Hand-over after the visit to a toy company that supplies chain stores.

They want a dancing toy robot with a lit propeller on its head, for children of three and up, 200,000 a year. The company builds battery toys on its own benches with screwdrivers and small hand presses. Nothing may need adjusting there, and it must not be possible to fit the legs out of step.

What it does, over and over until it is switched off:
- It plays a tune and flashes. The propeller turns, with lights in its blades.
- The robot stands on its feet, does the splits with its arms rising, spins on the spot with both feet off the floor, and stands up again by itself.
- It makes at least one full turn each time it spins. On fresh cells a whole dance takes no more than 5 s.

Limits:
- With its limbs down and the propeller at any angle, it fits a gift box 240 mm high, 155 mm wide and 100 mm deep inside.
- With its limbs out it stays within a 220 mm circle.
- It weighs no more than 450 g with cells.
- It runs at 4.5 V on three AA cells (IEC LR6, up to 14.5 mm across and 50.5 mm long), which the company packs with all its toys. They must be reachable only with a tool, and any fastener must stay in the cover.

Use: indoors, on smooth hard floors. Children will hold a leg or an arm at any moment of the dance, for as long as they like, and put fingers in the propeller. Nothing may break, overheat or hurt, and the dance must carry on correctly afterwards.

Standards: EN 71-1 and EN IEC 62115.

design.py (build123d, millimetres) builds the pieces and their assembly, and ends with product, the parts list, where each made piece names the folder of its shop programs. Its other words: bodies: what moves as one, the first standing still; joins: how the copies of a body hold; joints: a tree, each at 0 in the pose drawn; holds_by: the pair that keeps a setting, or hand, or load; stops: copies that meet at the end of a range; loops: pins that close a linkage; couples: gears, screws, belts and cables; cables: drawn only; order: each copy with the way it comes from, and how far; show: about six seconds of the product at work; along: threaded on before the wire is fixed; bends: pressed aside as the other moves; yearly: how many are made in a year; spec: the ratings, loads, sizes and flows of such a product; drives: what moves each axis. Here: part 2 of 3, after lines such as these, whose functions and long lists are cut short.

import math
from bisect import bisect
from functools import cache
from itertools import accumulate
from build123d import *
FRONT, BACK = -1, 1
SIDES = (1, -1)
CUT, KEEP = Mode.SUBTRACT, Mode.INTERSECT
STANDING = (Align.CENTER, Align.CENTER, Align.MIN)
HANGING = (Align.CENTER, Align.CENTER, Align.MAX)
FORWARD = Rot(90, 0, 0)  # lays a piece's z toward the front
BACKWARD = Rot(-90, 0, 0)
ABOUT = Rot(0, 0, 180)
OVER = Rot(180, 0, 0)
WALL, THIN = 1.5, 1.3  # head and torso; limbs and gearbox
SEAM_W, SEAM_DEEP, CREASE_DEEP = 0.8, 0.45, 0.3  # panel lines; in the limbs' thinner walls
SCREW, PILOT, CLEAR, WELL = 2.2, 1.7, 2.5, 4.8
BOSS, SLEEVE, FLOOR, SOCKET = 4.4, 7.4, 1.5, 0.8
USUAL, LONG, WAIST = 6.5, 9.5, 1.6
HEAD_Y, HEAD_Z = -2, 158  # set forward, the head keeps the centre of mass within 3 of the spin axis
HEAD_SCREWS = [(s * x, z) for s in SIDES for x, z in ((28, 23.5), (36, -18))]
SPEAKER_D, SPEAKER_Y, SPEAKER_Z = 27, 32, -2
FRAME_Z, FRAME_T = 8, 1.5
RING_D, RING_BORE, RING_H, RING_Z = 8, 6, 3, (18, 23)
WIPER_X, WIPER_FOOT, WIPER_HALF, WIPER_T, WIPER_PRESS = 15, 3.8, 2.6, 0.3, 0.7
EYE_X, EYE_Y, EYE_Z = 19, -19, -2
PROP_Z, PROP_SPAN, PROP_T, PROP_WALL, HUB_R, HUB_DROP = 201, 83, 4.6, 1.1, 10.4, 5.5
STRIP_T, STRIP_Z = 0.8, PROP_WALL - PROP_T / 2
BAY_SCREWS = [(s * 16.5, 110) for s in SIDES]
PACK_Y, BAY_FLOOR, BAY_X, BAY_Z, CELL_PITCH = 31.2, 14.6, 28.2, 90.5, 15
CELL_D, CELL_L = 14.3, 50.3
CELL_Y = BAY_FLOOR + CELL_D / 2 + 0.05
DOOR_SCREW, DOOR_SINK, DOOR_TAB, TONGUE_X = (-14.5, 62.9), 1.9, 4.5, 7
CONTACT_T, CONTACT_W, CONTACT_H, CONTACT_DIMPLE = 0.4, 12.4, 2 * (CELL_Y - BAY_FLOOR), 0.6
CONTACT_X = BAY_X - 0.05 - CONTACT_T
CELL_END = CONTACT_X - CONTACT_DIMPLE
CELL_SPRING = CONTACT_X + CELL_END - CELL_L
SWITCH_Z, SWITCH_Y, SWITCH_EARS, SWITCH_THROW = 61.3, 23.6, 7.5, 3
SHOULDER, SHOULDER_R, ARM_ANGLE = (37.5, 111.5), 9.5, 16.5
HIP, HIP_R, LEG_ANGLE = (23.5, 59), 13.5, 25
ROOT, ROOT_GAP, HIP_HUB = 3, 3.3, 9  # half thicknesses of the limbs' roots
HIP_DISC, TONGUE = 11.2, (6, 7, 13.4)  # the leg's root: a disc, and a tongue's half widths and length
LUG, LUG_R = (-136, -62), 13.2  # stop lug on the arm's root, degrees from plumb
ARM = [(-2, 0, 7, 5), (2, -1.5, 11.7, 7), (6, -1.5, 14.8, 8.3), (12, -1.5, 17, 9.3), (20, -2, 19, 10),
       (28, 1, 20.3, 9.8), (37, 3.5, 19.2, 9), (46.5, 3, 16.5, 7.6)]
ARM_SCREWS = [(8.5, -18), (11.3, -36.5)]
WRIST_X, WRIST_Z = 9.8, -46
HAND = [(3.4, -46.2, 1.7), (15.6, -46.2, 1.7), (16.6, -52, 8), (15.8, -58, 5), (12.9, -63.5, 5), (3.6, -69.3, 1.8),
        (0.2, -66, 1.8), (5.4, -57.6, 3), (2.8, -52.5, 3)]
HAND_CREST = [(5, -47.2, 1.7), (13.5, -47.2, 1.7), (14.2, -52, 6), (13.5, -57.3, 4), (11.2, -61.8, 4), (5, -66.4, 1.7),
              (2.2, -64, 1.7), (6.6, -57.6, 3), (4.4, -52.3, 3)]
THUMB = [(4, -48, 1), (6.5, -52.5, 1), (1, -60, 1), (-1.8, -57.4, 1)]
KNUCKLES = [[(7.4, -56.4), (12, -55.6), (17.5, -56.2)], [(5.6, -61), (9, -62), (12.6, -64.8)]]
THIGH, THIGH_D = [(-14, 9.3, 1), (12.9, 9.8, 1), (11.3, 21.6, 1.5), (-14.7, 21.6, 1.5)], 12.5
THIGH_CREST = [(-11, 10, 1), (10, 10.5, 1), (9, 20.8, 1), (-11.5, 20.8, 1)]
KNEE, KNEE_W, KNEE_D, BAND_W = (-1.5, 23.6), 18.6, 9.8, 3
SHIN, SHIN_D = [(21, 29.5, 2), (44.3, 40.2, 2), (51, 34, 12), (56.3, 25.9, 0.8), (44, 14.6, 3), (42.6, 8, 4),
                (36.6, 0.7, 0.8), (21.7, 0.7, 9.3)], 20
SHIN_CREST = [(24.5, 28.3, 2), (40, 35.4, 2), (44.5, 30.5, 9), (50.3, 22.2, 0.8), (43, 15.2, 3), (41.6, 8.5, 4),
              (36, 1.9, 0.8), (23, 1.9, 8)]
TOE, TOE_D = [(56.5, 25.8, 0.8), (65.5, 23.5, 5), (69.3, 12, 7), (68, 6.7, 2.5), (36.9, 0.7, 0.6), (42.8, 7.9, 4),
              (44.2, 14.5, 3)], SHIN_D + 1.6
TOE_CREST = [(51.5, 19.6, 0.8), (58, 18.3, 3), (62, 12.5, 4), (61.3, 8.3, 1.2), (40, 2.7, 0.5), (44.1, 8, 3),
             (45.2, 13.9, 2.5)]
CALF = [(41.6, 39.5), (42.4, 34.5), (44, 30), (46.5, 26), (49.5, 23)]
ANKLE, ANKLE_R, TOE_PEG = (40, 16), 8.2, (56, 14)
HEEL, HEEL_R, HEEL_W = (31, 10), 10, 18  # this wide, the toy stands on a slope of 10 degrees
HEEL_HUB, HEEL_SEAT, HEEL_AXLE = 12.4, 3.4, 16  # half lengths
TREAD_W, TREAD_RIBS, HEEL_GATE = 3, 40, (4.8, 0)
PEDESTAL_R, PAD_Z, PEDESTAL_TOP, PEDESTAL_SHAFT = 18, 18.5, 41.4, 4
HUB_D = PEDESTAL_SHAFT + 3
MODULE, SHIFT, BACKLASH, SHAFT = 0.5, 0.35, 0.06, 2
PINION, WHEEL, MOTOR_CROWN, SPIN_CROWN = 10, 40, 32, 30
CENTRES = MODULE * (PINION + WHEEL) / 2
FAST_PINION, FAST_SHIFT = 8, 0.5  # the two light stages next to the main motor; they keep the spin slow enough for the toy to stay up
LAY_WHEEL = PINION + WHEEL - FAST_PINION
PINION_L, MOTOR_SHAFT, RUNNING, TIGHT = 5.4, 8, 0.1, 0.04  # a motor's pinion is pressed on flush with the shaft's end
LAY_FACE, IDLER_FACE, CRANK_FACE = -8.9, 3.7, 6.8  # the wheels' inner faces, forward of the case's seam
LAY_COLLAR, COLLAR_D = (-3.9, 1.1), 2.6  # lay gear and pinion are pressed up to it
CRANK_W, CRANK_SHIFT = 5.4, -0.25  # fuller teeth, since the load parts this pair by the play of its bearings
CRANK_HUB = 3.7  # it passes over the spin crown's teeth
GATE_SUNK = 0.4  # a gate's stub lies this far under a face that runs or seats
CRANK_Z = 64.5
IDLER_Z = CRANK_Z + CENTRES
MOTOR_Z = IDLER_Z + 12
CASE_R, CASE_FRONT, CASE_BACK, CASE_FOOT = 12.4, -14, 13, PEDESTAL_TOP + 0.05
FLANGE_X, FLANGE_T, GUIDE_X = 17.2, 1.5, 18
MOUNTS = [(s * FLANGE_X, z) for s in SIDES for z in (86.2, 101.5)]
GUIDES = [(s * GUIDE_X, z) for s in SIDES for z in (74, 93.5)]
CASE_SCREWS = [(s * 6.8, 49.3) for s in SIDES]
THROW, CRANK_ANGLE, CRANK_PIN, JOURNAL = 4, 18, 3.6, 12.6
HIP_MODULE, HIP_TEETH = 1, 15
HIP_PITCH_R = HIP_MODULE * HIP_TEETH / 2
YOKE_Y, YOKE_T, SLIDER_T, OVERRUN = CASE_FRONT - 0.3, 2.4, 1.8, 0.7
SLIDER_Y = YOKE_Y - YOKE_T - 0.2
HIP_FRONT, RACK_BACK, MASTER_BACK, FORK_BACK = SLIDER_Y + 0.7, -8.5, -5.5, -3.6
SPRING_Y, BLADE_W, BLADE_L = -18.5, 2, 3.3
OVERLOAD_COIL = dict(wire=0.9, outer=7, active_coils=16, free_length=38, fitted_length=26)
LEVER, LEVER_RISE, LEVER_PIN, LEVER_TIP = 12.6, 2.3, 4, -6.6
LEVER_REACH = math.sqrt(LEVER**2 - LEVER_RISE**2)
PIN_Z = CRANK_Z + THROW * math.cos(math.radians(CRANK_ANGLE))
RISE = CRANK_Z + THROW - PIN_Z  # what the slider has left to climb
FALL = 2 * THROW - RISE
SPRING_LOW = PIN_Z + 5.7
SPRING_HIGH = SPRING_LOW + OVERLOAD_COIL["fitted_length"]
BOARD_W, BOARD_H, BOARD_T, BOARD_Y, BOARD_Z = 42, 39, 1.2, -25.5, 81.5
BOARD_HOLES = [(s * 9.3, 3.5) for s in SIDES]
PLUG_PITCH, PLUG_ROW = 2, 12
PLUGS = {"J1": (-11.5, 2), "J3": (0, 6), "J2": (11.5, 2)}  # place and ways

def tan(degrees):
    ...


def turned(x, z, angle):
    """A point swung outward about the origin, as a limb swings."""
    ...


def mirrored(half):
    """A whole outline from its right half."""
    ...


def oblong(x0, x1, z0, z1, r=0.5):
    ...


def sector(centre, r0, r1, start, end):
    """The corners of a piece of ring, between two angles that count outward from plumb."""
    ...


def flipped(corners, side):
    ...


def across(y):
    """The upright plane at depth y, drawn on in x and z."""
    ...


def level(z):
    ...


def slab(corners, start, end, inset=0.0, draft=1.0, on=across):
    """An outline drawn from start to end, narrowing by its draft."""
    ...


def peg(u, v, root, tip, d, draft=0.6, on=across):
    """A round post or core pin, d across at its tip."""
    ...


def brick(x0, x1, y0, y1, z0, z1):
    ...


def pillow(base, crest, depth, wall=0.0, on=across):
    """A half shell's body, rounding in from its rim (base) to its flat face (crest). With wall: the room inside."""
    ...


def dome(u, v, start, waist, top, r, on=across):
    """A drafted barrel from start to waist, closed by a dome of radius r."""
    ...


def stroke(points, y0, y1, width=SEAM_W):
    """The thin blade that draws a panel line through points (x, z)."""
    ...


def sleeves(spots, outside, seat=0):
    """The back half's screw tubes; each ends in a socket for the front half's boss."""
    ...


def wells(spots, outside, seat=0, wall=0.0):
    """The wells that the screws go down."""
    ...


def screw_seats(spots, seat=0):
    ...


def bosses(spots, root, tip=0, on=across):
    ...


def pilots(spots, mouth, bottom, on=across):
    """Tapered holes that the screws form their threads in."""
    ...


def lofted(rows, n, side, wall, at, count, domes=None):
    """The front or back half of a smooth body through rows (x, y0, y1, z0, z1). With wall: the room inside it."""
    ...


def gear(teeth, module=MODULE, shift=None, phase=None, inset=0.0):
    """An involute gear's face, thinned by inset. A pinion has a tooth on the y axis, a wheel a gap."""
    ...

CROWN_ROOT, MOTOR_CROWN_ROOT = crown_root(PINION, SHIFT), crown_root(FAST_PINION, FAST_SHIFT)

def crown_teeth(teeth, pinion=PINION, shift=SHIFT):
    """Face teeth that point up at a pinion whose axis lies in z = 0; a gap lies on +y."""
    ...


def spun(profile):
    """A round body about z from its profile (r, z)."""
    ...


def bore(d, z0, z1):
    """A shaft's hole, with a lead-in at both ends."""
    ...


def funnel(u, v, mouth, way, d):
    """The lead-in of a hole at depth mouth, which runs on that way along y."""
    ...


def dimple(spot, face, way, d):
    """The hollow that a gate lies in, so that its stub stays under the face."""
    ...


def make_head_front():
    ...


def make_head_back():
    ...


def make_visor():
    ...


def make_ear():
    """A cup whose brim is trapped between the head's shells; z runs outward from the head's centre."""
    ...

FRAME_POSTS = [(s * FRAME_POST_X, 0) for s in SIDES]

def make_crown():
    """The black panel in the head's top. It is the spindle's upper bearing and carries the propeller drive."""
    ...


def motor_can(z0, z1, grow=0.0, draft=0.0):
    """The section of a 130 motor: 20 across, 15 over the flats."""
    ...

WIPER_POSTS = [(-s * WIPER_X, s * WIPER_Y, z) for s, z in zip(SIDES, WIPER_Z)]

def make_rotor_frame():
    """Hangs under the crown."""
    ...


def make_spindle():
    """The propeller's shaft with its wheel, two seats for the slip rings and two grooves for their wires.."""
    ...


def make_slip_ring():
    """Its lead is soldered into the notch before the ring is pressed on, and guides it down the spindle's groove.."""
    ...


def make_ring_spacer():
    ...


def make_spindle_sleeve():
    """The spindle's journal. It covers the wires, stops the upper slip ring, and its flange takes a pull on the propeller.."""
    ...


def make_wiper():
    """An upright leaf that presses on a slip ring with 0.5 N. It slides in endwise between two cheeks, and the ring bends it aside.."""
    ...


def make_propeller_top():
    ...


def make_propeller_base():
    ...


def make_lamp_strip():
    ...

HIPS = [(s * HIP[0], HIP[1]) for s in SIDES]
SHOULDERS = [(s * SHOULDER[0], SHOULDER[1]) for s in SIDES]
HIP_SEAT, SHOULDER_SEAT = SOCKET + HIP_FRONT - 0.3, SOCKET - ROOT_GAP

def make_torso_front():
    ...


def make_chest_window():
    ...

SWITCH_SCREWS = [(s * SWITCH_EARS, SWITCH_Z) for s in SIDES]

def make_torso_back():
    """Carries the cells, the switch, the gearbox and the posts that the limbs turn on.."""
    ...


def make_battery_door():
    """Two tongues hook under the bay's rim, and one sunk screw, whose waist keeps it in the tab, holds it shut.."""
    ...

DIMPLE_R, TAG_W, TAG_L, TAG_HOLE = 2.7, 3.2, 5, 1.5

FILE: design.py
BRIDGE_W, BRIDGE_DIMPLES = CELL_PITCH + CONTACT_W, [s * CELL_PITCH / 2 for s in SIDES]


def contact_plate(length, dimples):
    """A plate with buttons, for a plus pole or to centre a spring."""
    foot, top = DIMPLE_R + CONTACT_DIMPLE, CONTACT_T + CONTACT_DIMPLE
    with BuildPart() as plate:
        with BuildSketch():
            RectangleRounded(length, CONTACT_H, 0.8)
            with Locations((0, -CONTACT_H / 2)):  # the tag is twisted behind the bay's floor to lock the plate; drawn straight
                RectangleRounded(TAG_W, 2 * TAG_L, 0.8)
            with Locations((0, 1.6 - CONTACT_H / 2 - TAG_L)):
                Circle(TAG_HOLE / 2, mode=CUT)
        extrude(amount=CONTACT_T)
        with Locations(*[(x, 0) for x in dimples]):
            add(spun([(0, 0), (foot, 0), (foot, CONTACT_T), (DIMPLE_R, top), (0, top)]))
            add(spun([(0, 0), (foot, 0), (DIMPLE_R, CONTACT_DIMPLE), (0, CONTACT_DIMPLE)]), mode=CUT)
    return plate.part


def make_bridge_contact():
    return contact_plate(BRIDGE_W, BRIDGE_DIMPLES)


def make_end_contact():
    return contact_plate(CONTACT_W, [0])


def coil(outer, wire, length):
    with BuildPart() as spring:
        Cylinder(outer / 2, length, align=STANDING)
        Cylinder(outer / 2 - wire, length, align=STANDING, mode=CUT)
    return spring.part


CELL_COIL = dict(wire=0.6, outer=8, active_coils=2.5, free_length=9.5, fitted_length=CELL_SPRING)


def make_cell_spring():
    return coil(CELL_COIL["outer"], CELL_COIL["wire"], CELL_COIL["fitted_length"])


def make_overload_spring():
    return coil(OVERLOAD_COIL["outer"], OVERLOAD_COIL["wire"], OVERLOAD_COIL["fitted_length"])


# ---------------------------------------------------------------- arms, drawn hanging plumb from the shoulder

def make_shoulder_cap():
    with BuildPart() as cap:
        add(dome(0, 0, ROOT_GAP, ROOT_GAP + 0.6, ROOT_GAP + SHOULDER_R, SHOULDER_R, level))
        add(dome(0, 0, ROOT_GAP - 0.5, ROOT_GAP + 0.6, ROOT_GAP + SHOULDER_R - THIN, SHOULDER_R - THIN, level), mode=CUT)
        add(bosses([(0, 0)], ROOT_GAP + SHOULDER_R - 0.9, -SHOULDER_SEAT, level))
        add(pilots([(0, 0)], -SHOULDER_SEAT, ROOT_GAP + SHOULDER_R - THIN, level), mode=CUT)
    return cap.part


@cache
def arm_body(side, wall=0.0):
    rows = [(s, -outer, -inner, -depth, depth) for s, inner, outer, depth in ARM]
    with BuildPart() as body:
        add(lofted(rows, 2.5, side, wall, Plane((0, 0, 0), x_dir=(0, 0, -1), z_dir=(0, 1, 0)), 14))
        add(peg(0, 0, side * 12, -side, 2 * (SHOULDER_R + 0.35 + wall), 1), mode=CUT)
        add(slab(oblong(-5, 25, WRIST_Z - 5, WRIST_Z + wall), -side, side * 10, draft=-1), mode=CUT)
    return body.part


def wrist_notch(side):
    return slab(oblong(WRIST_X - 3.1, WRIST_X + 3.1, WRIST_Z - 1, WRIST_Z + THIN + 0.6), -side, side * 3.1, draft=0)


def arm_shell(side):
    pin = turned(-LEVER_REACH, LEVER_RISE, -ARM_ANGLE)
    lever = [(*turned(x, z, -ARM_ANGLE - math.degrees(math.asin(LEVER_RISE / LEVER))), r)
             for x, z, r in ((-7.5, -5.2, 0.5), (-7.5, 5.2, 0.5), (-LEVER - 2.6, 2.6, 2.4), (-LEVER - 2.6, -2.6, 2.4))]
    with BuildPart() as arm:
        add(arm_body(side))
        add(arm_body(side, THIN), mode=CUT)
        add(peg(0, 0, 0, side * ROOT, 2 * (SHOULDER_R + 1), 1))
        add(slab(sector((0, 0), SHOULDER_R, LUG_R, *(angle - ARM_ANGLE for angle in LUG)), 0, side * ROOT, draft=0))
        add(peg(0, 0, -side, side * (ROOT - THIN), 2 * SHOULDER_R - 1, 1).cut(peg(0, 0, side * ROOT, -side * 2, SLEEVE + 3)), mode=CUT)
        add([peg(0, 0, -side, side * 4, SLEEVE + 0.4, 0), wrist_notch(side)], mode=CUT)
        inside = arm_body(side, THIN / 2)
        if side == FRONT:
            add(slab(lever, 0, -ROOT).cut(peg(0, 0, 1, -4, 2 * SHOULDER_R, 0)))
            add([peg(*pin, 1 - ROOT, LEVER_TIP, LEVER_PIN - 0.04), peg(*pin, LEVER_TIP, LEVER_TIP - 0.8, LEVER_PIN - 1.64, 45)])
            add([boss & inside for boss in bosses(ARM_SCREWS, -12)])
            add(pilots(ARM_SCREWS, 0, -7), mode=CUT)
        else:
            add([tube & inside for tube in (peg(x, z, 12, 0.1, SLEEVE + 0.05) for x, z in ARM_SCREWS)] + sleeves(ARM_SCREWS, 0.2))
            add(wells(ARM_SCREWS, 12) + screw_seats(ARM_SCREWS), mode=CUT)
    return arm.part


@cache
def make_left_arm_front():
    return arm_shell(FRONT)


@cache
def make_left_arm_back():
    return arm_shell(BACK)


def other_side(piece):
    with BuildPart() as twin:
        add(piece)
        mirror(about=Plane.YZ, mode=Mode.REPLACE)
    return twin.part


def make_right_arm_front():
    return other_side(make_left_arm_front())


def make_right_arm_back():
    return other_side(make_left_arm_back())


def pegged(spot, side, depth):
    """Half of a peg joint: the front half has the peg, the back half the socket. Gives what to add and what to cut."""
    post = peg(*spot, side * depth, 0, 3.8)
    if side == FRONT:
        return [post, peg(*spot, -1, 2.5, 1.8, 0)], []
    return [post], [peg(*spot, -1, 3, 1.9, 0)]


def hand_body(side, wall=0.0):
    return pillow(HAND, HAND_CREST, side * 7, wall)


def hand_half(side):
    add_on, cut_off = pegged((9.8, -53), side, 6.4)
    with BuildPart() as hand:
        add(hand_body(side))
        add([stroke(line, side * 4.5, side * 8, 0.6).cut(hand_body(side, CREASE_DEEP)) for line in KNUCKLES], mode=CUT)
        add(slab(THUMB, 0, side * 3.6, draft=4))
        add(slab(oblong(WRIST_X - 3, WRIST_X + 3, WRIST_Z - 1, WRIST_Z + 2.2), 0, side * 3, draft=0))
        add(slab(oblong(WRIST_X - 4.2, WRIST_X + 4.2, WRIST_Z + THIN + 0.2, WRIST_Z + THIN + 1.6), 0, side * 4, draft=0.6))
        add(hand_body(side, 1.2), mode=CUT)
        add(add_on)
        if cut_off:
            add(cut_off, mode=CUT)
    return hand.part


def make_hand_peg_half():
    return hand_half(FRONT)


def make_hand_socket_half():
    return hand_half(BACK)


# ---------------------------------------------------------------- legs, drawn as they stand

def on_leg(points, swing=0.0):
    """Places across and along the leg, as x and z."""
    return [(HIP[0] + turned(t, -s, LEG_ANGLE + swing)[0], HIP[1] + turned(t, -s, LEG_ANGLE + swing)[1], *rest) for t, s, *rest in points]


LEG_SCREWS = on_leg([(-8.6, 17.2), (6.4, 17.6), (-2, 33)])
LEG_OUTSIDE = SHIN_D + 1
KNEE_AT = Pos(on_leg([KNEE])[0][0], 0, on_leg([KNEE])[0][1]) * Rot(0, -LEG_ANGLE, 0)


def knee(side, inset, half_length):
    """The waist under the knee band, about its own middle."""
    corners = [(-KNEE_W / 2 - 0.3, -side * 8, 1), (KNEE_W / 2 + 0.3, -side * 8, 1), (KNEE_W / 2 - 0.3, side * KNEE_D, 3.5), (0.3 - KNEE_W / 2, side * KNEE_D, 3.5)]
    return slab(corners, -half_length, half_length, inset, 0, level) & brick(-20, 20, -side * 0.5 * (inset > 0), side * 20, -20, 20)


@cache
def leg_body(side, wall=0.0):
    with BuildPart() as body:
        add(pillow(on_leg(THIGH), on_leg(THIGH_CREST), side * THIGH_D, wall))
        add(peg(*HIP, side * 14, -side, 2 * (HIP_R + 0.7 + wall), 1), mode=CUT)
        add(KNEE_AT * knee(side, wall, 5.5))
        add(pillow(SHIN, SHIN_CREST, side * SHIN_D, wall))
    return body.part


def heel_slot(side):
    x, z, r = *HEEL, HEEL_R + 0.55
    arch = [(x - r, -4, 1), (x + r, -4, 1), (x + r, z + r, r - 0.1), (x - r, z + r, r - 0.1)]
    sole = [(x - r - 3, -5, 1), (x + r + 4, -5, 1), (x + r + 4, z + 2, 1), (x - r - 3, z + 7.5, 1)]
    return [slab(corners, -side, side * (HEEL_W + 0.4), draft=0.6) for corners in (arch, sole)]


def hip_gear():
    """The teeth that the slider's rack turns. The gap that faces the rack is the only one nearby that takes its long first tooth,
    so a leg that is a tooth out keeps the slider off its posts.."""
    middle, pitch = (HIP_FRONT + RACK_BACK) / 2, 360 / HIP_TEETH
    ends = [across(y) * Pos(*HIP) * gear(HIP_TEETH, HIP_MODULE, 0, 180 + pitch / 2, inset).outer_wire()
            for y, inset in ((1 - ROOT, (middle + ROOT - 1) * tan(0.6)), (HIP_FRONT + 0.5, (middle - HIP_FRONT - 0.5) * tan(0.6)), (HIP_FRONT, 0.25))]
    filled = sector(HIP, HIP_PITCH_R - 1.8, HIP_PITCH_R + 0.6, -90 - 2.5 * pitch, -90 - pitch / 2)
    return [Solid.make_loft(ends, ruled=True), slab(filled, 1 - ROOT, RACK_BACK + 0.9, draft=0.6)]


def leg_shell(side):
    """Half a leg. The disc at its root shuts the slot in the hip's skirt."""
    hub, (near, far, length) = HIP_HUB if side == BACK else HIP_FRONT, TONGUE
    post = SLEEVE + 2 * (hub - HIP_SEAT + SOCKET) * tan(0.6)
    with BuildPart() as leg:
        add(leg_body(side))
        add(stroke(CALF, side * 8, side * LEG_OUTSIDE).cut(pillow(SHIN, SHIN_CREST, side * SHIN_D, CREASE_DEEP)), mode=CUT)
        add([leg_body(side, THIN), *heel_slot(side)], mode=CUT)
        add(slab(on_leg([(-near, 0, 0.5), (near, 0, 0.5), (far, length, 0.5), (0, 15.1, 10), (-far, length, 0.5)]), 0, side * ROOT, draft=0))
        add(peg(*HIP, 0, side * ROOT, 2 * HIP_DISC))
        add(peg(*HIP, side, hub, SLEEVE + 3) if side == BACK else hip_gear())
        add(peg(*HIP, -side, hub + side * 0.1, post + 0.2), mode=CUT)  # follows the post's taper
        add(peg(*HEEL, side * (SHIN_D - 0.5), side * (HEEL_HUB + 0.2), BOSS))
        add([peg(*HEEL, side * HEEL_HUB, side * (SHIN_D - THIN), SHAFT + RUNNING), peg(*ANKLE, side * (HEEL_W + 0.5), side * LEG_OUTSIDE, 2.7, 0)], mode=CUT)
        inside = leg_body(side, THIN / 2)
        if side == FRONT:
            add([boss & inside for boss in bosses(LEG_SCREWS, -LEG_OUTSIDE)])
            add(pilots(LEG_SCREWS, 0, -8), mode=CUT)
        else:
            add([peg(x, z, LEG_OUTSIDE, 0.1, SLEEVE + d) & inside for (x, z), d in zip(LEG_SCREWS, (-0.4, -0.4, 0.05))] + sleeves(LEG_SCREWS[2:], 0.6))
            add(wells(LEG_SCREWS, LEG_OUTSIDE) + screw_seats(LEG_SCREWS[2:]) + [peg(x, z, 3, -1, CLEAR, 0) for x, z in LEG_SCREWS[:2]], mode=CUT)
    return leg.part


@cache
def make_left_leg_front():
    return leg_shell(FRONT)


@cache
def make_left_leg_back():
    return leg_shell(BACK)


def make_right_leg_front():
    return other_side(make_left_leg_front())


def make_right_leg_back():
    return other_side(make_left_leg_back())


def make_knee_band():
    with BuildPart() as band:
        add(knee(BACK, -1.5, BAND_W / 2))
        add(knee(BACK, -0.05, BAND_W), mode=CUT)
    return band.part


def toe_body(side, wall=0.0):
    return pillow(TOE, TOE_CREST, side * TOE_D, wall)


def ankle_notch(side):
    return peg(*ANKLE, -side, side * (SHIN_D + 0.05), 2 * ANKLE_R + 0.4)


def toe_half(side):
    """Half a toe cap, with the ankle disc that lies on the shin and pegs into it."""
    add_on, cut_off = pegged(TOE_PEG, side, TOE_D - 0.6)
    with BuildPart() as toe:
        add(toe_body(side))
        add(peg(*ANKLE, side * (SHIN_D - 0.3), side * (TOE_D + 0.5), 2 * ANKLE_R - 0.5, 10))
        add([toe_body(side, THIN), ankle_notch(side)], mode=CUT)
        add(Solid.make_sphere(5.3, Plane((ANKLE[0], side * (TOE_D - 3.3), ANKLE[1]), z_dir=(0, side, 0)), angle1=42))  # the ankle's button
        add(peg(*ANKLE, side * TOE_D, side * (SHIN_D - THIN), 2.6, 0))
        add(add_on)
        if cut_off:
            add(cut_off, mode=CUT)
    return toe.part


def make_toe_peg_half():
    return toe_half(FRONT)


def make_toe_socket_half():
    return toe_half(BACK)


def make_heel_wheel():
    """Two of them, back to back on a knurled axle, make the roller of one heel."""
    with BuildPart() as wheel:
        with BuildSketch(Plane.XZ):
            with BuildLine():
                Polyline((0, 0), (HEEL_R - 1.3, 0), (HEEL_R - 1.14, HEEL_W - TREAD_W), (HEEL_R - 0.04, HEEL_W - TREAD_W), (HEEL_R, HEEL_W - 0.3), (HEEL_R - 0.3, HEEL_W),
                         (HEEL_R - 2.2, HEEL_W), (HEEL_R - 2.4, 1.2), (2.3, 1.2), (2.15, HEEL_HUB), (0, HEEL_HUB), close=True)
            make_face()
        revolve(axis=Axis.Z)
        add([bore(SHAFT - TIGHT, 0, HEEL_SEAT), peg(0, 0, HEEL_HUB, HEEL_SEAT - 0.2, SHAFT + 0.1, on=level), dimple(HEEL_GATE, 0, 1, 2)], mode=CUT)
        with PolarLocations(HEEL_R + 0.1, TREAD_RIBS, start_angle=180 / TREAD_RIBS):
            add(peg(0, 0, HEEL_W - TREAD_W - 0.1, HEEL_W - 0.7, 0.8, 0, level), mode=CUT)
    return wheel.part


def pointed(z0, z1):
    """The profile of a 2 mm shaft with a lead-in at each end."""
    return [(0, z0), (0.7, z0), (SHAFT / 2, z0 + 0.4), (SHAFT / 2, z1 - 0.4), (0.7, z1), (0, z1)]


HEEL_SHAFT = pointed(-HEEL_AXLE, HEEL_AXLE)


def make_heel_axle():
    with BuildPart() as axle:  # knurled where the two wheels sit
        add(spun(HEEL_SHAFT))
    return axle.part


# ---------------------------------------------------------------- pedestal

CONE_FOOT, CONE_HUB = PAD_Z + 1, 31


def make_pedestal():
    r, top, hub = PEDESTAL_R, PEDESTAL_TOP - 0.9, HUB_D / 2
    with BuildPart() as cone:
        with BuildSketch(Plane.XZ):
            with BuildLine():
                Polyline((hub + 0.2, top), (hub + 0.2, PEDESTAL_TOP), (0, PEDESTAL_TOP), (0, CONE_HUB), (hub, CONE_HUB), (hub + 0.1, top - WALL), (8.5, top - WALL))
                RadiusArc((8.5, top - WALL), (11.4, top - 3.8), 3)
                Polyline((11.4, top - 3.8), (r - 2.3, CONE_FOOT + 4), (r - 1.5, CONE_FOOT + 2.5), (r - 1.5, CONE_FOOT), (r, CONE_FOOT),
                         (r - 0.1, CONE_FOOT + 3.4), (r - 0.9, CONE_FOOT + 4.4), (12.8, top - 3.4))
                RadiusArc((12.8, top - 3.4), (8.5, top), -4.5)
                Line((8.5, top), (hub + 0.2, top))
            make_face()
        revolve(axis=Axis.Z)
        with PolarLocations(0, 4, start_angle=45):
            add(slab(oblong(hub - 0.4, 11.6, -0.55, 0.55, 0.4), top - 1, CONE_HUB + 3, draft=0.6, on=level))
        add(bore(PEDESTAL_SHAFT - TIGHT, CONE_HUB, PEDESTAL_TOP), mode=CUT)
    return cone.part


def make_pedestal_pad():
    """The rubber disc whose rim grips the floor.."""
    r = PEDESTAL_R - 1.55
    with BuildPart() as pad:
        add(spun([(0, PAD_Z + 0.8), (r - 3, PAD_Z + 0.8), (r - 2.2, PAD_Z), (r + 0.8, PAD_Z), (r + 0.8, CONE_FOOT), (r, CONE_FOOT),
                  (r, CONE_FOOT + 2), (r - 0.4, CONE_FOOT + 2.4), (r - 1.6, CONE_FOOT + 2.4), (r - 1.8, PAD_Z + 2), (0, PAD_Z + 2)]))
    return pad.part


SPIN_SHAFT_TOP, SPIN_HUB_FOOT = CRANK_Z - CROWN_ROOT - 1.2, CRANK_Z - CASE_R + THIN + 0.15
SPIN_SHAFT = [(0, CONE_HUB - 1.3), (2.8, CONE_HUB - 1.3), (3.1, CONE_HUB - 1), (3.1, CONE_HUB), (PEDESTAL_SHAFT / 2, CONE_HUB),
              (PEDESTAL_SHAFT / 2, SPIN_SHAFT_TOP - 0.4), (PEDESTAL_SHAFT / 2 - 0.3, SPIN_SHAFT_TOP), (0, SPIN_SHAFT_TOP)]
LAY_ENDS = pointed(-12.6, 12.2)
LAY_SHAFT = LAY_ENDS[:3] + [(d / 2, z) for z, both in zip(LAY_COLLAR, ((SHAFT, COLLAR_D), (COLLAR_D, SHAFT))) for d in both] + LAY_ENDS[3:]


def make_pedestal_shaft():
    with BuildPart() as shaft:  # knurled where the cone and the crown gear sit
        add(spun(SPIN_SHAFT))
    return shaft.part


# ---------------------------------------------------------------- gearbox; a gear's z runs forward from the case's seam

def make_lay_shaft():
    with BuildPart() as shaft:  # knurled where its two gears sit
        add(spun(LAY_SHAFT))
    return shaft.part


def make_pinion(teeth=PINION, shift=SHIFT):
    with BuildPart() as pinion:
        with BuildSketch():
            add(gear(teeth, shift=shift))
        extrude(amount=PINION_L)
        add(bore(SHAFT - TIGHT, 0, PINION_L), mode=CUT)
    return pinion.part


def make_motor_pinion():
    return make_pinion(FAST_PINION, FAST_SHIFT)


CROWN_T, CROWN_END = 1.4, -10.65
CROWN_BACK = CROWN_ROOT + CROWN_T


def make_motor_crown():
    root, back = MOTOR_CROWN_ROOT, MOTOR_CROWN_ROOT + CROWN_T
    with BuildPart() as crown:
        add(peg(0, 0, -root, -back, MODULE * MOTOR_CROWN + 2, 0, level))
        add(crown_teeth(MOTOR_CROWN, FAST_PINION, FAST_SHIFT))
        add(peg(0, 0, -root, 0, 4, on=level))
        with BuildSketch(level(-back)):
            add(gear(FAST_PINION, shift=FAST_SHIFT))
        extrude(amount=back + CROWN_END)
        add(bore(SHAFT + RUNNING, CROWN_END, 0), mode=CUT)
    return crown.part


def make_spin_crown():
    """It is pressed on until the shaft meets the floor of its bore."""
    foot, floor, r = SPIN_HUB_FOOT - CRANK_Z, SPIN_SHAFT_TOP - CRANK_Z, (PEDESTAL_SHAFT - TIGHT) / 2
    with BuildPart() as crown:
        add(peg(0, 0, -CROWN_ROOT, -CROWN_BACK, MODULE * SPIN_CROWN + 2, 0, level))
        add(crown_teeth(SPIN_CROWN))
        add(peg(0, 0, -CROWN_BACK, foot, HUB_D, on=level))
        add(spun([(0, foot), (r + 0.3, foot), (r, foot + 0.4), (r, floor), (0, floor)]), mode=CUT)
    return crown.part


def make_lay_gear():
    with BuildPart() as wheel:
        with BuildSketch(level(LAY_FACE)):
            add(gear(LAY_WHEEL, shift=-FAST_SHIFT))
        extrude(amount=-1.6)  # the teeth end short of the idler shaft's boss
        add(peg(0, 0, -10.6, -10.2, 15, 10, level), mode=CUT)
        with BuildSketch(level(LAY_FACE)):
            add(gear(PINION))
        extrude(amount=LAY_COLLAR[0] - LAY_FACE)
        add(bore(SHAFT - TIGHT, -10.2, LAY_COLLAR[0]), mode=CUT)
    return wheel.part


IDLER_NOSE, IDLER_END, IDLER_GATE = 0.15, CRANK_FACE + CRANK_W - 0.2, (0, 2.7)


def make_idler_gear():
    """Its nose runs on the motor crown's hub; the gate lies on the shoulder behind the nose."""
    with BuildPart() as wheel:
        with BuildSketch(level(IDLER_FACE)):
            add(gear(WHEEL))
        extrude(amount=2.2)
        add([peg(0, 0, IDLER_FACE, IDLER_NOSE, 4, on=level), peg(0, 0, IDLER_FACE, IDLER_NOSE + GATE_SUNK, 6.6, on=level)])
        add(peg(0, 0, 5.9, CRANK_FACE - 0.5, 6.4, on=level))
        with BuildSketch(level(CRANK_FACE - 0.5)):
            add(gear(PINION))
        extrude(amount=IDLER_END - CRANK_FACE + 0.5)
        add(bore(SHAFT + RUNNING, IDLER_NOSE, IDLER_END), mode=CUT)
    return wheel.part


CRANK_RIM, CRANK_TIP = CRANK_FACE + CRANK_W, YOKE_T - YOKE_Y - 0.1


def make_crank():
    """The last wheel, with the journal that runs in the case's front and the pin that works the yoke."""
    rim, thrust, front, tip = CRANK_RIM, -CASE_FRONT - THIN - 0.15, -CASE_FRONT + 0.1, CRANK_TIP
    hub, r = LAY_COLLAR[1] + PINION_L + 0.2, JOURNAL / 2
    with BuildPart() as crank:
        with BuildSketch(level(CRANK_FACE)):
            add(gear(WHEEL, shift=CRANK_SHIFT))
        extrude(amount=CRANK_W)
        add(spun([(0, rim), (r + 1.2, rim), (r + 1.2, thrust), (r, thrust), (r, front - 0.3), (r - 0.3, front), (0, front)]))
        add(spun([(0, CRANK_FACE), (7.9, CRANK_FACE), (7.8, rim - THIN), (r - 1.4, rim - THIN), (r - 1.5, thrust), (0, thrust)]), mode=CUT)
        add(peg(0, 0, thrust, hub, CRANK_HUB, on=level))
        add([peg(0, THROW, front, tip - 0.3, CRANK_PIN, 0, level), peg(0, THROW, tip - 0.3, tip, CRANK_PIN - 0.6, 45, level)])
        add([bore(SHAFT + RUNNING, hub, thrust + 0.1), dimple((0, THROW), tip, -1, 1.2)], mode=CUT)
    return crank.part


MOTOR_END = MOTOR_Z + 25
IDLER_SHAFT, IDLER_SEAT, IDLER_BORE = 26, CASE_BACK - 0.7, SHAFT - 0.03  # the shaft is pressed to the floor of a blind seat behind, and ends in another in front
IDLER_FLOOR = IDLER_SEAT - IDLER_SHAFT - 0.2


@cache
def case_body(side, wall=0.0):
    """Half the gearbox: the gear room and, above it, the pocket of the 130 motor."""
    start, depth = -side * 0.5 * bool(wall), CASE_FRONT if side == FRONT else CASE_BACK
    gears = mirrored([(CASE_R, CRANK_Z - CASE_R, CASE_R - 0.2), (CASE_R, MOTOR_Z + 0.1, 3)])
    motor = oblong(-11.6, 11.6, MOTOR_Z - 4, MOTOR_END + 1.5, 1.8)
    with BuildPart() as body:
        add(slab(gears, start, depth - side * wall, wall, 0.6))
        add(slab(motor, start, side * (7.6 + THIN - wall), wall, 0.6))
    return body.part


def case_seats():
    """Seats that the two halves share: the pedestal's shaft and the motor's two bosses."""
    return [peg(0, 0, z0, z1, d, 0, level) for z0, z1, d in ((CASE_FOOT - 1, SPIN_HUB_FOOT, PEDESTAL_SHAFT + RUNNING),
                                                              (MOTOR_Z - 2, MOTOR_Z + 1, 6.1), (MOTOR_END - 1, MOTOR_END + 3, 10.1))]


def case_half(side):
    half = brick(-30, 30, 0, side * 30, 30, 130)
    with BuildPart() as case:
        add(case_body(side))
        add(slab(oblong(-GUIDE_X - 3.6, GUIDE_X + 3.6, 71, 105, 2), 0, side * FLANGE_T, draft=0))
        add(slab(oblong(-10, 10, 46.3, 58, 2.5), 0, side * FLANGE_T, draft=0))
        add(case_body(side, THIN), mode=CUT)
        add(peg(0, 0, CASE_FOOT, SPIN_HUB_FOOT - 0.5, HUB_D, 0, level) & half)
        add(peg(0, 0, SPIN_HUB_FOOT - 0.3, SPIN_HUB_FOOT + 1, HUB_D + 0.6, 0, level), mode=CUT)
        add(slab(oblong(-11, 11, MOTOR_Z - 1.26, MOTOR_Z - 0.05, 0.3), side * 8, 0, draft=0.5))  # shelf under the motor
        add(case_seats() + [peg(x, z, -3, 3, CLEAR, 0) for x, z in MOUNTS], mode=CUT)
    return case.part


CASE_DOWELS = [(s * (FLANGE_X - 2), z) for s, z in ((1, 80.5), (-1, 81.5))]


def make_gearbox_back():
    inner = CASE_BACK - THIN
    with BuildPart() as case:
        add(case_half(BACK))
        add(bosses(CASE_SCREWS, FLANGE_T - 0.5, 6.5))
        add([peg(0, CRANK_Z, inner + 0.3, 10.35, 4.6), peg(0, IDLER_Z, inner + 0.3, 0.15 - CROWN_END, 3.9)])
        add([peg(0, CRANK_Z, 9, 14, SHAFT + RUNNING, 0), peg(0, IDLER_Z, 9, IDLER_SEAT, IDLER_BORE, 0)], mode=CUT)
        add([funnel(0, CRANK_Z, 10.35, BACK, SHAFT + RUNNING), funnel(0, IDLER_Z, 0.15 - CROWN_END, BACK, IDLER_BORE)], mode=CUT)
        add(pilots(CASE_SCREWS, 0, 7), mode=CUT)
        add([peg(x, z, -1, 2, 1.9, 0) for x, z in CASE_DOWELS], mode=CUT)
    return case.part


BOARD_POSTS = [(x, BOARD_Z + y) for x, y in BOARD_HOLES]
GUIDE_SEAT, GUIDE_TOP = SLIDER_Y + 0.1, SLIDER_Y - SLIDER_T - 0.1
(KEY_X, KEY_Z), KEY_TIP, KEY_HALF = BOARD_POSTS[0], 13.2, 1  # a lug on one board post, which lets the slider on only near its top
YOKE_TOP, YOKE_TAIL = SPRING_HIGH + BLADE_L + 3, 6.6

def make_gearbox_front():
    inner, seat, floor = CASE_FRONT + THIN, -IDLER_END - 0.15, IDLER_FLOOR
    with BuildPart() as case:
        add(case_half(FRONT))
        add(bosses(GUIDES, -1, GUIDE_TOP + 0.3) + [peg(x, z, GUIDE_TOP + 0.3, GUIDE_TOP, BOSS - 0.6, 45) for x, z in GUIDES])
        for x, z in GUIDES:  # the slider lies on each post's ribs; a gusset ties the post to the case
            add(slab(oblong(x - 3, x + 3, z - 0.8, z + 0.8, 0.3), GUIDE_SEAT, -1, draft=-0.5))
            add(slab(oblong(math.copysign(CASE_R - 1.1, x), x, z - 0.5, z + 0.5, 0.3), RACK_BACK + 1, -1, draft=-0.5))
        add([slab(oblong(s * 4.2, s * 5.4, MOTOR_Z - 0.5, YOKE_TOP, 0.3), CASE_FRONT, -8.5, draft=-0.6) for s in SIDES])  # rails under the yoke's tail
        add(bosses(BOARD_POSTS, CASE_FRONT + 0.5, BOARD_Y))
        add(brick(KEY_X, KEY_TIP, GUIDE_TOP - 0.5, GUIDE_TOP - 2.5, KEY_Z - KEY_HALF, KEY_Z + KEY_HALF))  # the slider runs behind this lug
        add([peg(x, z, -1, 1.3, 1.8, 0) for x, z in CASE_DOWELS])
        add([peg(0, IDLER_Z, inner - 0.3, seat, 3.9), peg(0, IDLER_Z, CASE_FRONT + 0.3, floor - 0.8, 3.9)])
        add([peg(0, IDLER_Z, seat + 1, floor, SHAFT + 0.02, 0), peg(0, CRANK_Z, inner + 1, CASE_FRONT - 1, JOURNAL + 2 * RUNNING, 0)], mode=CUT)
        add(funnel(0, IDLER_Z, seat, FRONT, SHAFT + 0.02), mode=CUT)
        add(pilots(GUIDES, GUIDE_TOP, GUIDE_TOP + 8) + pilots(BOARD_POSTS, BOARD_Y, BOARD_Y + 8), mode=CUT)
        add([peg(x, z, -3, 1, CLEAR, 0) for x, z in CASE_SCREWS], mode=CUT)
        add(slab(oblong(-6.5, 6.5, MOTOR_END - 4.5, MOTOR_END - 0.4), -7, -10, draft=0), mode=CUT)  # for the motor's tags
    return case.part


# ---------------------------------------------------------------- yoke and slider
# The crank works the yoke, and the yoke works the slider through the overload spring, which lies in a window of each. Up to the spring's
# 22 N the two move as one. A limb that is held or forced, at any angle of the crank, only squeezes it further: to 37 N after a whole stroke.

CHANNEL_X, POCKET_X, POCKET_Y = CASE_R + 0.5, OVERLOAD_COIL["outer"] / 2 + 0.2, SPRING_Y - OVERLOAD_COIL["outer"] / 2 - 0.2
HOOD_LOW, HOOD_HIGH = SPRING_LOW - BLADE_L - 2 * THROW - OVERRUN, SPRING_HIGH + BLADE_L + 0.2


def make_yoke():
    """A plate with the crank's slot, and a blade at each end of the spring."""
    x, front = CHANNEL_X - 0.2, YOKE_Y - YOKE_T
    plate = mirrored([(x, PIN_Z - 5.7, 2), (x, PIN_Z + 8, 2), (YOKE_TAIL, PIN_Z + 13, 2), (YOKE_TAIL, YOKE_TOP, 2)])
    with BuildPart() as yoke:
        add(slab(plate, YOKE_Y, front, draft=0))
        add([slab(oblong(-BLADE_W / 2, BLADE_W / 2, z, z + BLADE_L, 0.3), front, POCKET_Y + 0.2, draft=0.5) for z in (SPRING_LOW - BLADE_L, SPRING_HIGH)])
        with BuildSketch(across(YOKE_Y)):
            with Locations((0, PIN_Z)):
                SlotCenterToCenter(2 * THROW + 1, CRANK_PIN + 0.2)
            with Locations((0, (SPRING_LOW + SPRING_HIGH) / 2)):
                Rectangle(OVERLOAD_COIL["outer"] - 0.8, SPRING_HIGH - SPRING_LOW)
        extrude(amount=YOKE_T, mode=CUT)
    return yoke.part


def rack(side, teeth, back):
    """Teeth for one hip, with a lead-in at their free end; the first faces the hip's axis."""
    step, line, middle = math.pi * HIP_MODULE, HIP[0] - HIP_PITCH_R, (HIP_FRONT + RACK_BACK) / 2
    ends = []
    for y, inset in ((SLIDER_Y, (SLIDER_Y - middle) * tan(0.6)), (back - 0.5, (back - 0.5 - middle) * tan(0.6)), (back, 0.3)):
        root, tip, points = line - 1.25 * HIP_MODULE - inset, line + HIP_MODULE - inset, []
        for k in range(teeth):
            for way, x in ((-1, root), (-1, tip), (1, tip), (1, root)):
                points.append((x, HIP[1] + k * step + way * (step / 4 - BACKLASH * HIP_MODULE - (x + inset - line) * tan(20) - inset)))
        behind = CHANNEL_X + 0.3 + inset
        ends.append(across(y) * Wire.make_polygon(flipped(points + [(behind, points[-1][1]), (behind, points[0][1])], side)))
    return Solid.make_loft(ends, ruled=True)


def spring_room():
    """The spring's pocket under the slider's hood, and the tunnels in which the yoke's blades run."""
    x = BLADE_W / 2 + 0.25
    return [slab(oblong(-POCKET_X, POCKET_X, SPRING_LOW, SPRING_HIGH, 0.3), POCKET_Y, SLIDER_Y + 0.5, draft=-0.5),
            slab(oblong(-x, x, HOOD_LOW, HOOD_HIGH + 1, 0.3), POCKET_Y, SLIDER_Y + 0.5, draft=-0.5)]


def make_slider():
    """A ribbed plate on four posts. Its racks turn the legs and its forks the arms. It goes on with the limbs against their inner stops."""
    fork_z, fork_x, gap = SHOULDER[1] + LEVER_RISE, SHOULDER[0] - SHOULDER_R - 0.4, LEVER_PIN / 2 + 0.1
    foot, top, edge, front = HIP[1] - 1.4, 106.3, GUIDE_X + 5.3, SLIDER_Y - SLIDER_T
    plate = mirrored([(CHANNEL_X + 1, foot, 0.5), (17.3, HIP[1] + 2, 0.5), (17.3, 68.6, 0.5), (edge, 69.4, 4.5), (edge, top, 0.5), (CHANNEL_X, top, 1.5), (CHANNEL_X, HOOD_HIGH, 1)])
    hood = mirrored([(2.8, HOOD_LOW - WALL, 1), (2.8, SPRING_LOW - 4, 1), (POCKET_X + WALL, SPRING_LOW - 1.5, 1), (POCKET_X + WALL, SPRING_HIGH + 1.2, 1),
                     (3, HOOD_HIGH - 0.2, 0.5)])
    fork = [(edge - 1.8, 77, 0.5), (edge, 77, 0.5), (edge, top, 1), (fork_x - 5, top + 1.5, 1), (fork_x - 5, fork_z - gap - 2.2, 0.5),
            (fork_x, fork_z - gap - 2, 0.6), (fork_x, fork_z - gap, 0.6), (fork_x - 5, fork_z - gap, 1), (fork_x - 5, fork_z + gap, 1),
            (fork_x, fork_z + gap, 0.6), (fork_x, fork_z + gap + 2, 0.6), (fork_x - 7.4, fork_z + gap + 2.2, 2), (fork_x - 7.4, top - 0.5, 1), (edge - 1.8, top - 2.5, 1)]
    with BuildPart() as slider:
        add(slab(plate, SLIDER_Y, front, draft=0))
        add(slab(hood, front, POCKET_Y - WALL))
        for s in SIDES:
            add(slab(oblong(s * CHANNEL_X, s * (CHANNEL_X + 1.6), HIP[1], top - 2, 0.4), SLIDER_Y, RACK_BACK - 0.6, draft=0.5))
            add([rack(s, 4, RACK_BACK), rack(s, 1, MASTER_BACK) & brick(-30, 30, RACK_BACK - 0.5, 0, 50, 70)])
            add(slab(flipped(fork, s), FORK_BACK, SLIDER_Y, 0.07, -0.5))
        add(spring_room(), mode=CUT)
        add(brick(KEY_X, KEY_TIP + 0.25, GUIDE_TOP - 0.5, RACK_BACK, KEY_Z - KEY_HALF - 0.6, KEY_Z + KEY_HALF + 0.6), mode=CUT)  # the lug's way through
        with BuildSketch(across(SLIDER_Y)):
            for spots, width in ((GUIDES, BOSS + 0.25), (BOARD_POSTS, BOSS + 0.8)):
                with Locations(*[(x, z + (FALL - RISE) / 2) for x, z in spots]):
                    SlotCenterToCenter(2 * (THROW + OVERRUN), width, rotation=90)
        extrude(amount=SLIDER_T, mode=CUT)
    return slider.part


def make_sound_board():
    with BuildPart() as board:
        with BuildSketch():
            Rectangle(BOARD_W, BOARD_H)
            with Locations(*BOARD_HOLES):
                Circle(CLEAR / 2, mode=CUT)
        extrude(amount=BOARD_T)
    return board.part


# ---------------------------------------------------------------- bought parts

def screw(length, flange=0.0, waist=0.0):
    r = SCREW / 2
    neck = [(r, -waist), (WAIST / 2, -waist), (WAIST / 2, 0)] if waist else [(r, 0)]
    with BuildPart() as part:
        add(spun([(0, -length), (0.2, -length), (r, 1.76 - length), *neck, (2.1, 0), (2.1, 1.06), (1.4, 1.83), (0, 1.83)]))
        if flange:
            Cylinder(flange / 2, 0.5, align=STANDING)
        with Locations((0, 0, 1.83)):
            Box(2.2, 0.5, 1, align=HANGING, mode=CUT)
            Box(0.5, 2.2, 1, align=HANGING, mode=CUT)
    return part.part


def dowel(length):
    r = SHAFT / 2
    return spun([(0, 0), (r - 0.2, 0), (r, 0.2), (r, length - 0.2), (r - 0.2, length), (0, length)])


TAG_X, TAG_Y, TAG_Z = 4, -9.8, -22.8


def make_motor_case():
    with BuildPart() as case:
        add(motor_can(-25, 0))
        add([peg(0, 0, 0, 1.6, 6, 0, level), peg(0, 0, -25, -27, 10, 0, level)])
        add([brick(s * TAG_X - 0.8, s * TAG_X + 0.8, -7, TAG_Y, TAG_Z - 0.2, TAG_Z + 0.2) for s in SIDES])
        add([peg(0, 0, -26, 2, SHAFT + 0.06, 0, level), peg(0, 0, -17.2, -3.8, 12.6, 0, level)], mode=CUT)
    return case.part


def make_motor_rotor():
    return spun([(0, -25.8), (1, -25.8), (1, -17), (6, -17), (6, -4), (1, -4), (1, MOTOR_SHAFT - 0.2), (0.8, MOTOR_SHAFT), (0, MOTOR_SHAFT)])


def make_cell():
    r = CELL_D / 2
    return spun([(0, 0), (r - 0.4, 0), (r, 0.5), (r, 48.6), (r - 0.4, 49.1), (2.55, 49.1), (2.55, CELL_L), (0, CELL_L)])


def make_speaker():
    r = SPEAKER_D / 2
    return spun([(0, 1.2), (r - 1.5, 0.4), (r - 1.5, 0), (r, 0), (r, 2.2), (7, 3), (7, 5), (0, 5)])


def make_eye_lamp():
    with BuildPart() as lamp:
        Cylinder(1.9, 1, align=STANDING)
        Cylinder(1.5, 3.66, align=STANDING)
        Box(3, 0.5, 4, align=HANGING)
        add(dome(0, 0, 3.66, 3.66, 5.16, 1.5, level))
    return lamp.part


def make_switch_body():
    """A slide switch with two ears; z = 0 is the face of its ears and +z points out of the toy."""
    with BuildPart() as switch:
        Box(2 * SWITCH_EARS + 4.6, 5.6, 0.5, align=HANGING)
        with Locations((0, 0, 1.9)):
            Box(10.2, 5.6, 6, align=HANGING)
        with Locations(*[(x, 0, -4.1) for x in (-3, 0, 3)]):
            Box(0.5, 1.6, 3, align=HANGING)
        with Locations(*[(s * SWITCH_EARS, 0) for s in SIDES]):
            Cylinder(CLEAR / 2, 2, mode=CUT)
        with Locations((0, 0, 1.9)):
            Box(3.2 + SWITCH_THROW, 3.3, 3, align=HANGING, mode=CUT)
        Box(5.2 + SWITCH_THROW + 0.2, 4.4, 1.2, align=HANGING, mode=CUT)
    return switch.part


def make_switch_knob():
    with BuildPart() as knob:
        Box(3.2, 3.2, PACK_Y + 2 - SWITCH_Y, align=STANDING)
        with Locations((0, 0, -0.05)):
            Box(5.2, 4.3, 1, align=HANGING)
        Box(3, 3, 0.2)
    return knob.part


def make_socket(ways):
    """A side-entry JST PH header, open toward +y."""
    width = (ways + 0.95) * PLUG_PITCH
    with BuildPart() as socket:
        add(brick(-width / 2, width / 2, 0.25, 6.25, 0, 4.8))
        add([brick(0.5 - width / 2, width / 2 - 0.5, 1.5, 6.25, 0.5, 4.3), brick(-0.6, 0.6, 2, 6.25, 4, 4.8)], mode=CUT)
    return socket.part


def make_plug(ways):
    width = (ways + 0.95) * PLUG_PITCH
    with BuildPart() as plug:
        add(brick(0.49 - width / 2, width / 2 - 0.49, 1.5, 6.3, 0.49, 4.31))
        add([brick(-width / 2, width / 2, 6.3, 8.2, 0.3, 4.7), brick(-0.5, 0.5, 2.5, 6.3, 4, 4.7)])
    return plug.part


# ---------------------------------------------------------------- where things sit

HEAD = Pos(0, HEAD_Y, HEAD_Z)
PROPELLER = Pos(0, HEAD_Y, PROP_Z)
BOARD = Pos(0, BOARD_Y, BOARD_Z) * FORWARD
SWITCH = Pos(0, SWITCH_Y, SWITCH_Z) * BACKWARD
MOTOR = Pos(0, 0, MOTOR_Z) * OVER * ABOUT
PROP_MOTOR = HEAD * Pos(0, -CENTRES, FRAME_Z) * ABOUT
LAY, IDLER = Pos(0, 0, CRANK_Z) * FORWARD, Pos(0, 0, IDLER_Z) * FORWARD
CRANK = LAY * Rot(0, 0, CRANK_ANGLE)
ARMS = [Pos(s * SHOULDER[0], 0, SHOULDER[1]) * Rot(0, -s * ARM_ANGLE, 0) for s in SIDES]
TURNS = [Pos(), ABOUT]  # the toy's left side lies at +x; the right side takes the same pieces turned about
CELL_ROWS = [(BAY_Z + k * CELL_PITCH, plus) for k, plus in ((-1, 1), (0, -1), (1, 1))]  # height, and the side of the plus pole


def from_behind(spots, seat):
    return [Pos(x, seat, z) * BACKWARD for x, z in spots]


def from_front(spots, seat):
    return [Pos(x, seat, z) * FORWARD for x, z in spots]


def in_bay(side, z, x=CONTACT_X + CONTACT_T):
    """On the bay's end wall, with z pointing along the cell."""
    return Pos(side * x, CELL_Y, z) * Rot(0, -side * 90, 0)


if __name__ == "__main__":
    usual, long, flanged = screw(USUAL), screw(LONG), screw(5, 6.6)
    ear, cap, band, wheel, pinion = make_ear(), make_shoulder_cap(), make_knee_band(), make_heel_wheel(), make_pinion()
    hand_peg, hand_socket, toe_peg, toe_socket = make_hand_peg_half(), make_hand_socket_half(), make_toe_peg_half(), make_toe_socket_half()
    motor_case, motor_rotor, cell, lamp, axle = make_motor_case(), make_motor_rotor(), make_cell(), make_eye_lamp(), make_heel_axle()
    ring, wiper, cell_spring, bridge_contact, end_contact = make_slip_ring(), make_wiper(), make_cell_spring(), make_bridge_contact(), make_end_contact()
    socket, plug = make_socket(2), make_plug(2)
    on_board = {name: BOARD * Pos(x, PLUG_ROW, BOARD_T) for name, (x, ways) in PLUGS.items()}
    assembly = Compound(children=[
        Pos() * make_pedestal(),  # Pedestal-1
        Pos() * make_pedestal_pad(),  # Pedestal pad-1
        Pos() * make_pedestal_shaft(),  # Pedestal shaft-1
        Pos(0, 0, CRANK_Z) * make_spin_crown(),  # Spin crown-1
        Pos() * make_gearbox_back(),  # Gearbox back-1
        Pos() * make_gearbox_front(),  # Gearbox front-1
        MOTOR * motor_case,  # Main motor-1
        MOTOR * motor_rotor,  # Main rotor-1
        MOTOR * Pos(0, 0, MOTOR_SHAFT - PINION_L) * make_motor_pinion(),  # Motor pinion-1
        IDLER * Pos(0, 0, -IDLER_SEAT) * dowel(IDLER_SHAFT),  # Idler shaft-1
        IDLER * make_motor_crown(),  # Motor crown-1
        IDLER * make_idler_gear(),  # Idler gear-1
        LAY * make_lay_shaft(),  # Lay shaft-1
        LAY * make_lay_gear(),  # Lay gear-1
        LAY * Pos(0, 0, LAY_COLLAR[1]) * pinion,  # Pinion-1
        CRANK * make_crank(),  # Crank-1
        *[at * usual for at in from_front(CASE_SCREWS, -FLANGE_T)],  # Gearbox screw
        *[at * long for at in from_front(MOUNTS, -FLANGE_T)],  # Mounting screw
        Pos() * make_yoke(),  # Yoke-1
        Pos(0, SPRING_Y, SPRING_LOW) * make_overload_spring(),  # Overload spring-1
        Pos() * make_slider(),  # Slider-1
        *[at * flanged for at in from_front(GUIDES, GUIDE_TOP)],  # Slider screw
        BOARD * make_sound_board(),  # Sound board-1
        *[at * usual for at in from_front(BOARD_POSTS, BOARD_Y - BOARD_T)],  # Board screw
        on_board["J1"] * socket,  # Supply socket-1
        on_board["J2"] * socket,  # Motor socket-1
        on_board["J3"] * make_socket(6),  # Head socket-1
        on_board["J1"] * plug,  # Supply plug-1
        on_board["J2"] * plug,  # Motor plug-1
        on_board["J3"] * make_plug(6),  # Head plug-1
        Pos() * make_torso_back(),  # Torso back-1
        Pos() * make_torso_front(),  # Torso front-1
        Pos() * make_chest_window(),  # Chest window-1
        *[at * usual for at in from_behind(HIPS, HIP_SEAT + FLOOR) + from_behind(BAY_SCREWS, FLOOR)],  # Torso screw
        *[at * cap for at in from_front(SHOULDERS, 0)],  # Shoulder cap
        *[at * usual for at in from_behind(SHOULDERS, SHOULDER_SEAT + FLOOR)],  # Shoulder screw
        SWITCH * make_switch_body(),  # Switch-1
        SWITCH * Pos(SWITCH_THROW / 2, 0, 0) * make_switch_knob(),  # Switch knob-1
        *[at * usual for at in from_front(SWITCH_SCREWS, SWITCH_Y - 0.5)],  # Switch screw
        *[in_bay(s, BAY_Z - s * CELL_PITCH) * end_contact for s in SIDES],  # End contact
        *[in_bay(s, BAY_Z + s * CELL_PITCH / 2) * bridge_contact for s in SIDES],  # Bridge contact
        *[in_bay(-plus, z, CONTACT_X) * cell_spring for z, plus in CELL_ROWS],  # Cell spring
        *[in_bay(-plus, z, CELL_L - CELL_END) * cell for z, plus in CELL_ROWS],  # Cell
        Pos() * make_battery_door(),  # Battery door-1
        from_behind([DOOR_SCREW], PACK_Y - DOOR_SINK)[0] * screw(USUAL, waist=2),  # Door screw-1
        ARMS[0] * make_left_arm_front(),  # Left arm front-1
        ARMS[0] * make_left_arm_back(),  # Left arm back-1
        ARMS[1] * make_right_arm_front(),  # Right arm front-1
        ARMS[1] * make_right_arm_back(),  # Right arm back-1
        *[turn * ARMS[0] * hand_peg for turn in TURNS],  # Hand peg half
        *[turn * ARMS[0] * hand_socket for turn in TURNS],  # Hand socket half
        *[arm * at * usual for s, arm in zip(SIDES, ARMS) for at in from_behind(flipped(ARM_SCREWS, s), FLOOR)],  # Arm screw
        Pos() * make_left_leg_front(),  # Left leg front-1
        Pos() * make_left_leg_back(),  # Left leg back-1
        Pos() * make_right_leg_front(),  # Right leg front-1
        Pos() * make_right_leg_back(),  # Right leg back-1
        *[at * usual for s in SIDES for at in from_behind(flipped(LEG_SCREWS, s), FLOOR)],  # Leg screw
        *[turn * KNEE_AT * half * band for turn in TURNS for half in TURNS],  # Knee band
        *[turn * toe_peg for turn in TURNS],  # Toe peg half
        *[turn * toe_socket for turn in TURNS],  # Toe socket half
        *[Pos(s * HEEL[0], 0, HEEL[1]) * way * wheel for s in SIDES for way in (FORWARD, BACKWARD)],  # Heel wheel
        *[Pos(s * HEEL[0], 0, HEEL[1]) * FORWARD * axle for s in SIDES],  # Heel axle
        HEAD * make_head_back(),  # Head back-1
        HEAD * make_head_front(),  # Head front-1
        HEAD * make_visor(),  # Visor-1
        *[HEAD * Rot(0, s * 90, 0) * ear for s in SIDES],  # Ear
        *[HEAD * at * usual for at in from_behind(HEAD_SCREWS, FLOOR)],  # Head screw
        HEAD * Pos(0, SPEAKER_Y, SPEAKER_Z) * FORWARD * make_speaker(),  # Speaker-1
        HEAD * make_crown(),  # Crown-1
        HEAD * make_rotor_frame(),  # Rotor frame-1
        *[HEAD * Pos(x, y, FRAME_Z) * OVER * usual for x, y in FRAME_POSTS],  # Frame screw
        *[HEAD * Pos(s * EYE_X, EYE_Y + 1, EYE_Z) * FORWARD * lamp for s in SIDES],  # Eye lamp
        PROP_MOTOR * motor_case,  # Propeller motor-1
        PROP_MOTOR * motor_rotor,  # Propeller rotor-1
        PROP_MOTOR * Pos(0, 0, MOTOR_SHAFT - PINION_L) * pinion,  # Pinion-2
        HEAD * make_spindle(),  # Spindle-1
        *[HEAD * Pos(0, 0, z) * Rot(0, 0, s * 90) * ring for s, z in zip(SIDES, RING_Z)],  # Slip ring
        HEAD * Pos(0, 0, RING_Z[0] + RING_H) * make_ring_spacer(),  # Ring spacer-1
        HEAD * make_spindle_sleeve(),  # Spindle sleeve-1
        *[HEAD * Pos(*post) * turn * wiper for post, turn in zip(WIPER_POSTS, TURNS)],  # Wiper
        *[HEAD * Pos(x, y, z + WIPER_T) * usual for x, y, z in WIPER_POSTS],  # Wiper screw
        PROPELLER * make_propeller_base(),  # Propeller base-1
        PROPELLER * make_propeller_top(),  # Propeller top-1
        PROPELLER * Pos(0, 0, STRIP_Z) * make_lamp_strip(),  # Lamp strip-1
        PROPELLER * Pos(0, 0, STRIP_Z) * usual,  # Propeller screw-1
    ])


# ---------------------------------------------------------------- the product

UP, DOWN, AHEAD, BEHIND = [0, 0, 1], [0, 0, -1], [0, -1, 0], [0, 1, 0]
WHITE, BLACK, BLUE, NATURAL = "white plastic", "black plastic", "translucent #2f6fd8 plastic", "#ece8dc plastic"
LIMBS = list(zip(SIDES, ("Left", "Right"), (1, 2)))
LEG_TRIMS = [("Left leg back", "Toe socket half-1"), ("Left leg front", "Toe peg half-1"),
             ("Right leg front", "Toe socket half-2"), ("Right leg back", "Toe peg half-2")]
CRANK_RATIO = MOTOR_CROWN / FAST_PINION * LAY_WHEEL / FAST_PINION * (WHEEL / PINION) ** 2
MOTORS = {"Main": (0.00062, 3400, 0.0013), "Propeller": (0.00062, 3400, 0.0013)}  # N m at rpm, and N m at stall, behind the motor's fuse
MESH = 0.9


def made(material, finish, *names, **more):
    return {name: {"folder": name.lower().replace(" ", "_"), "material": material, "finish": finish, **more} for name in names}


def bought(what, *names, **more):
    return {name: {"bought": what, **more} for name in names}


def copies(name, last, first=1):
    return [f"{name}-{k}" for k in range(first, last + 1)]


def one(*names):
    return [f"{name}-1" for name in names]


def hinge(name, on, at, axis, **more):
    return {"name": name, "type": "hinge", "on": on, "moves": name, "at": list(at), "axis": axis, **more}


def mesh(follows, drive, ratio, follower, driver):
    return {"follows": follows, "drive": drive, "ratio": ratio, "between": [follower, driver]}


def drive(joint, motor, ratio, meshes):
    torque, rpm, stall = MOTORS[motor]
    return {"joint": joint, "by": one(f"{motor} motor", f"{motor} rotor"), "rated": round(torque * ratio * MESH**meshes, 4),
            "peak": round(stall * ratio * MESH**meshes, 4), "speed": round(6 * rpm / ratio)}


def put(names, way=None, travel=40, **more):
    return {"put": [names] if isinstance(names, str) else names, **({"from": way, "travel": travel} if way else {}), **more}


def group(name, *steps):
    return {"group": name, "steps": list(steps)}


def wire(colour, *points, body="torso", d=0.8):
    """A lead through points; it leaves each toward the next."""
    path = [Vector(p) for p in points]
    ways = [(path[min(i + 1, len(path) - 1)] - path[max(i - 1, 0)]).normalized() for i in range(len(path))]
    return {"d": d, "finish": f"{colour} plastic", "through": [[body, list(p), list(way)] for p, way in zip(path, ways)]}
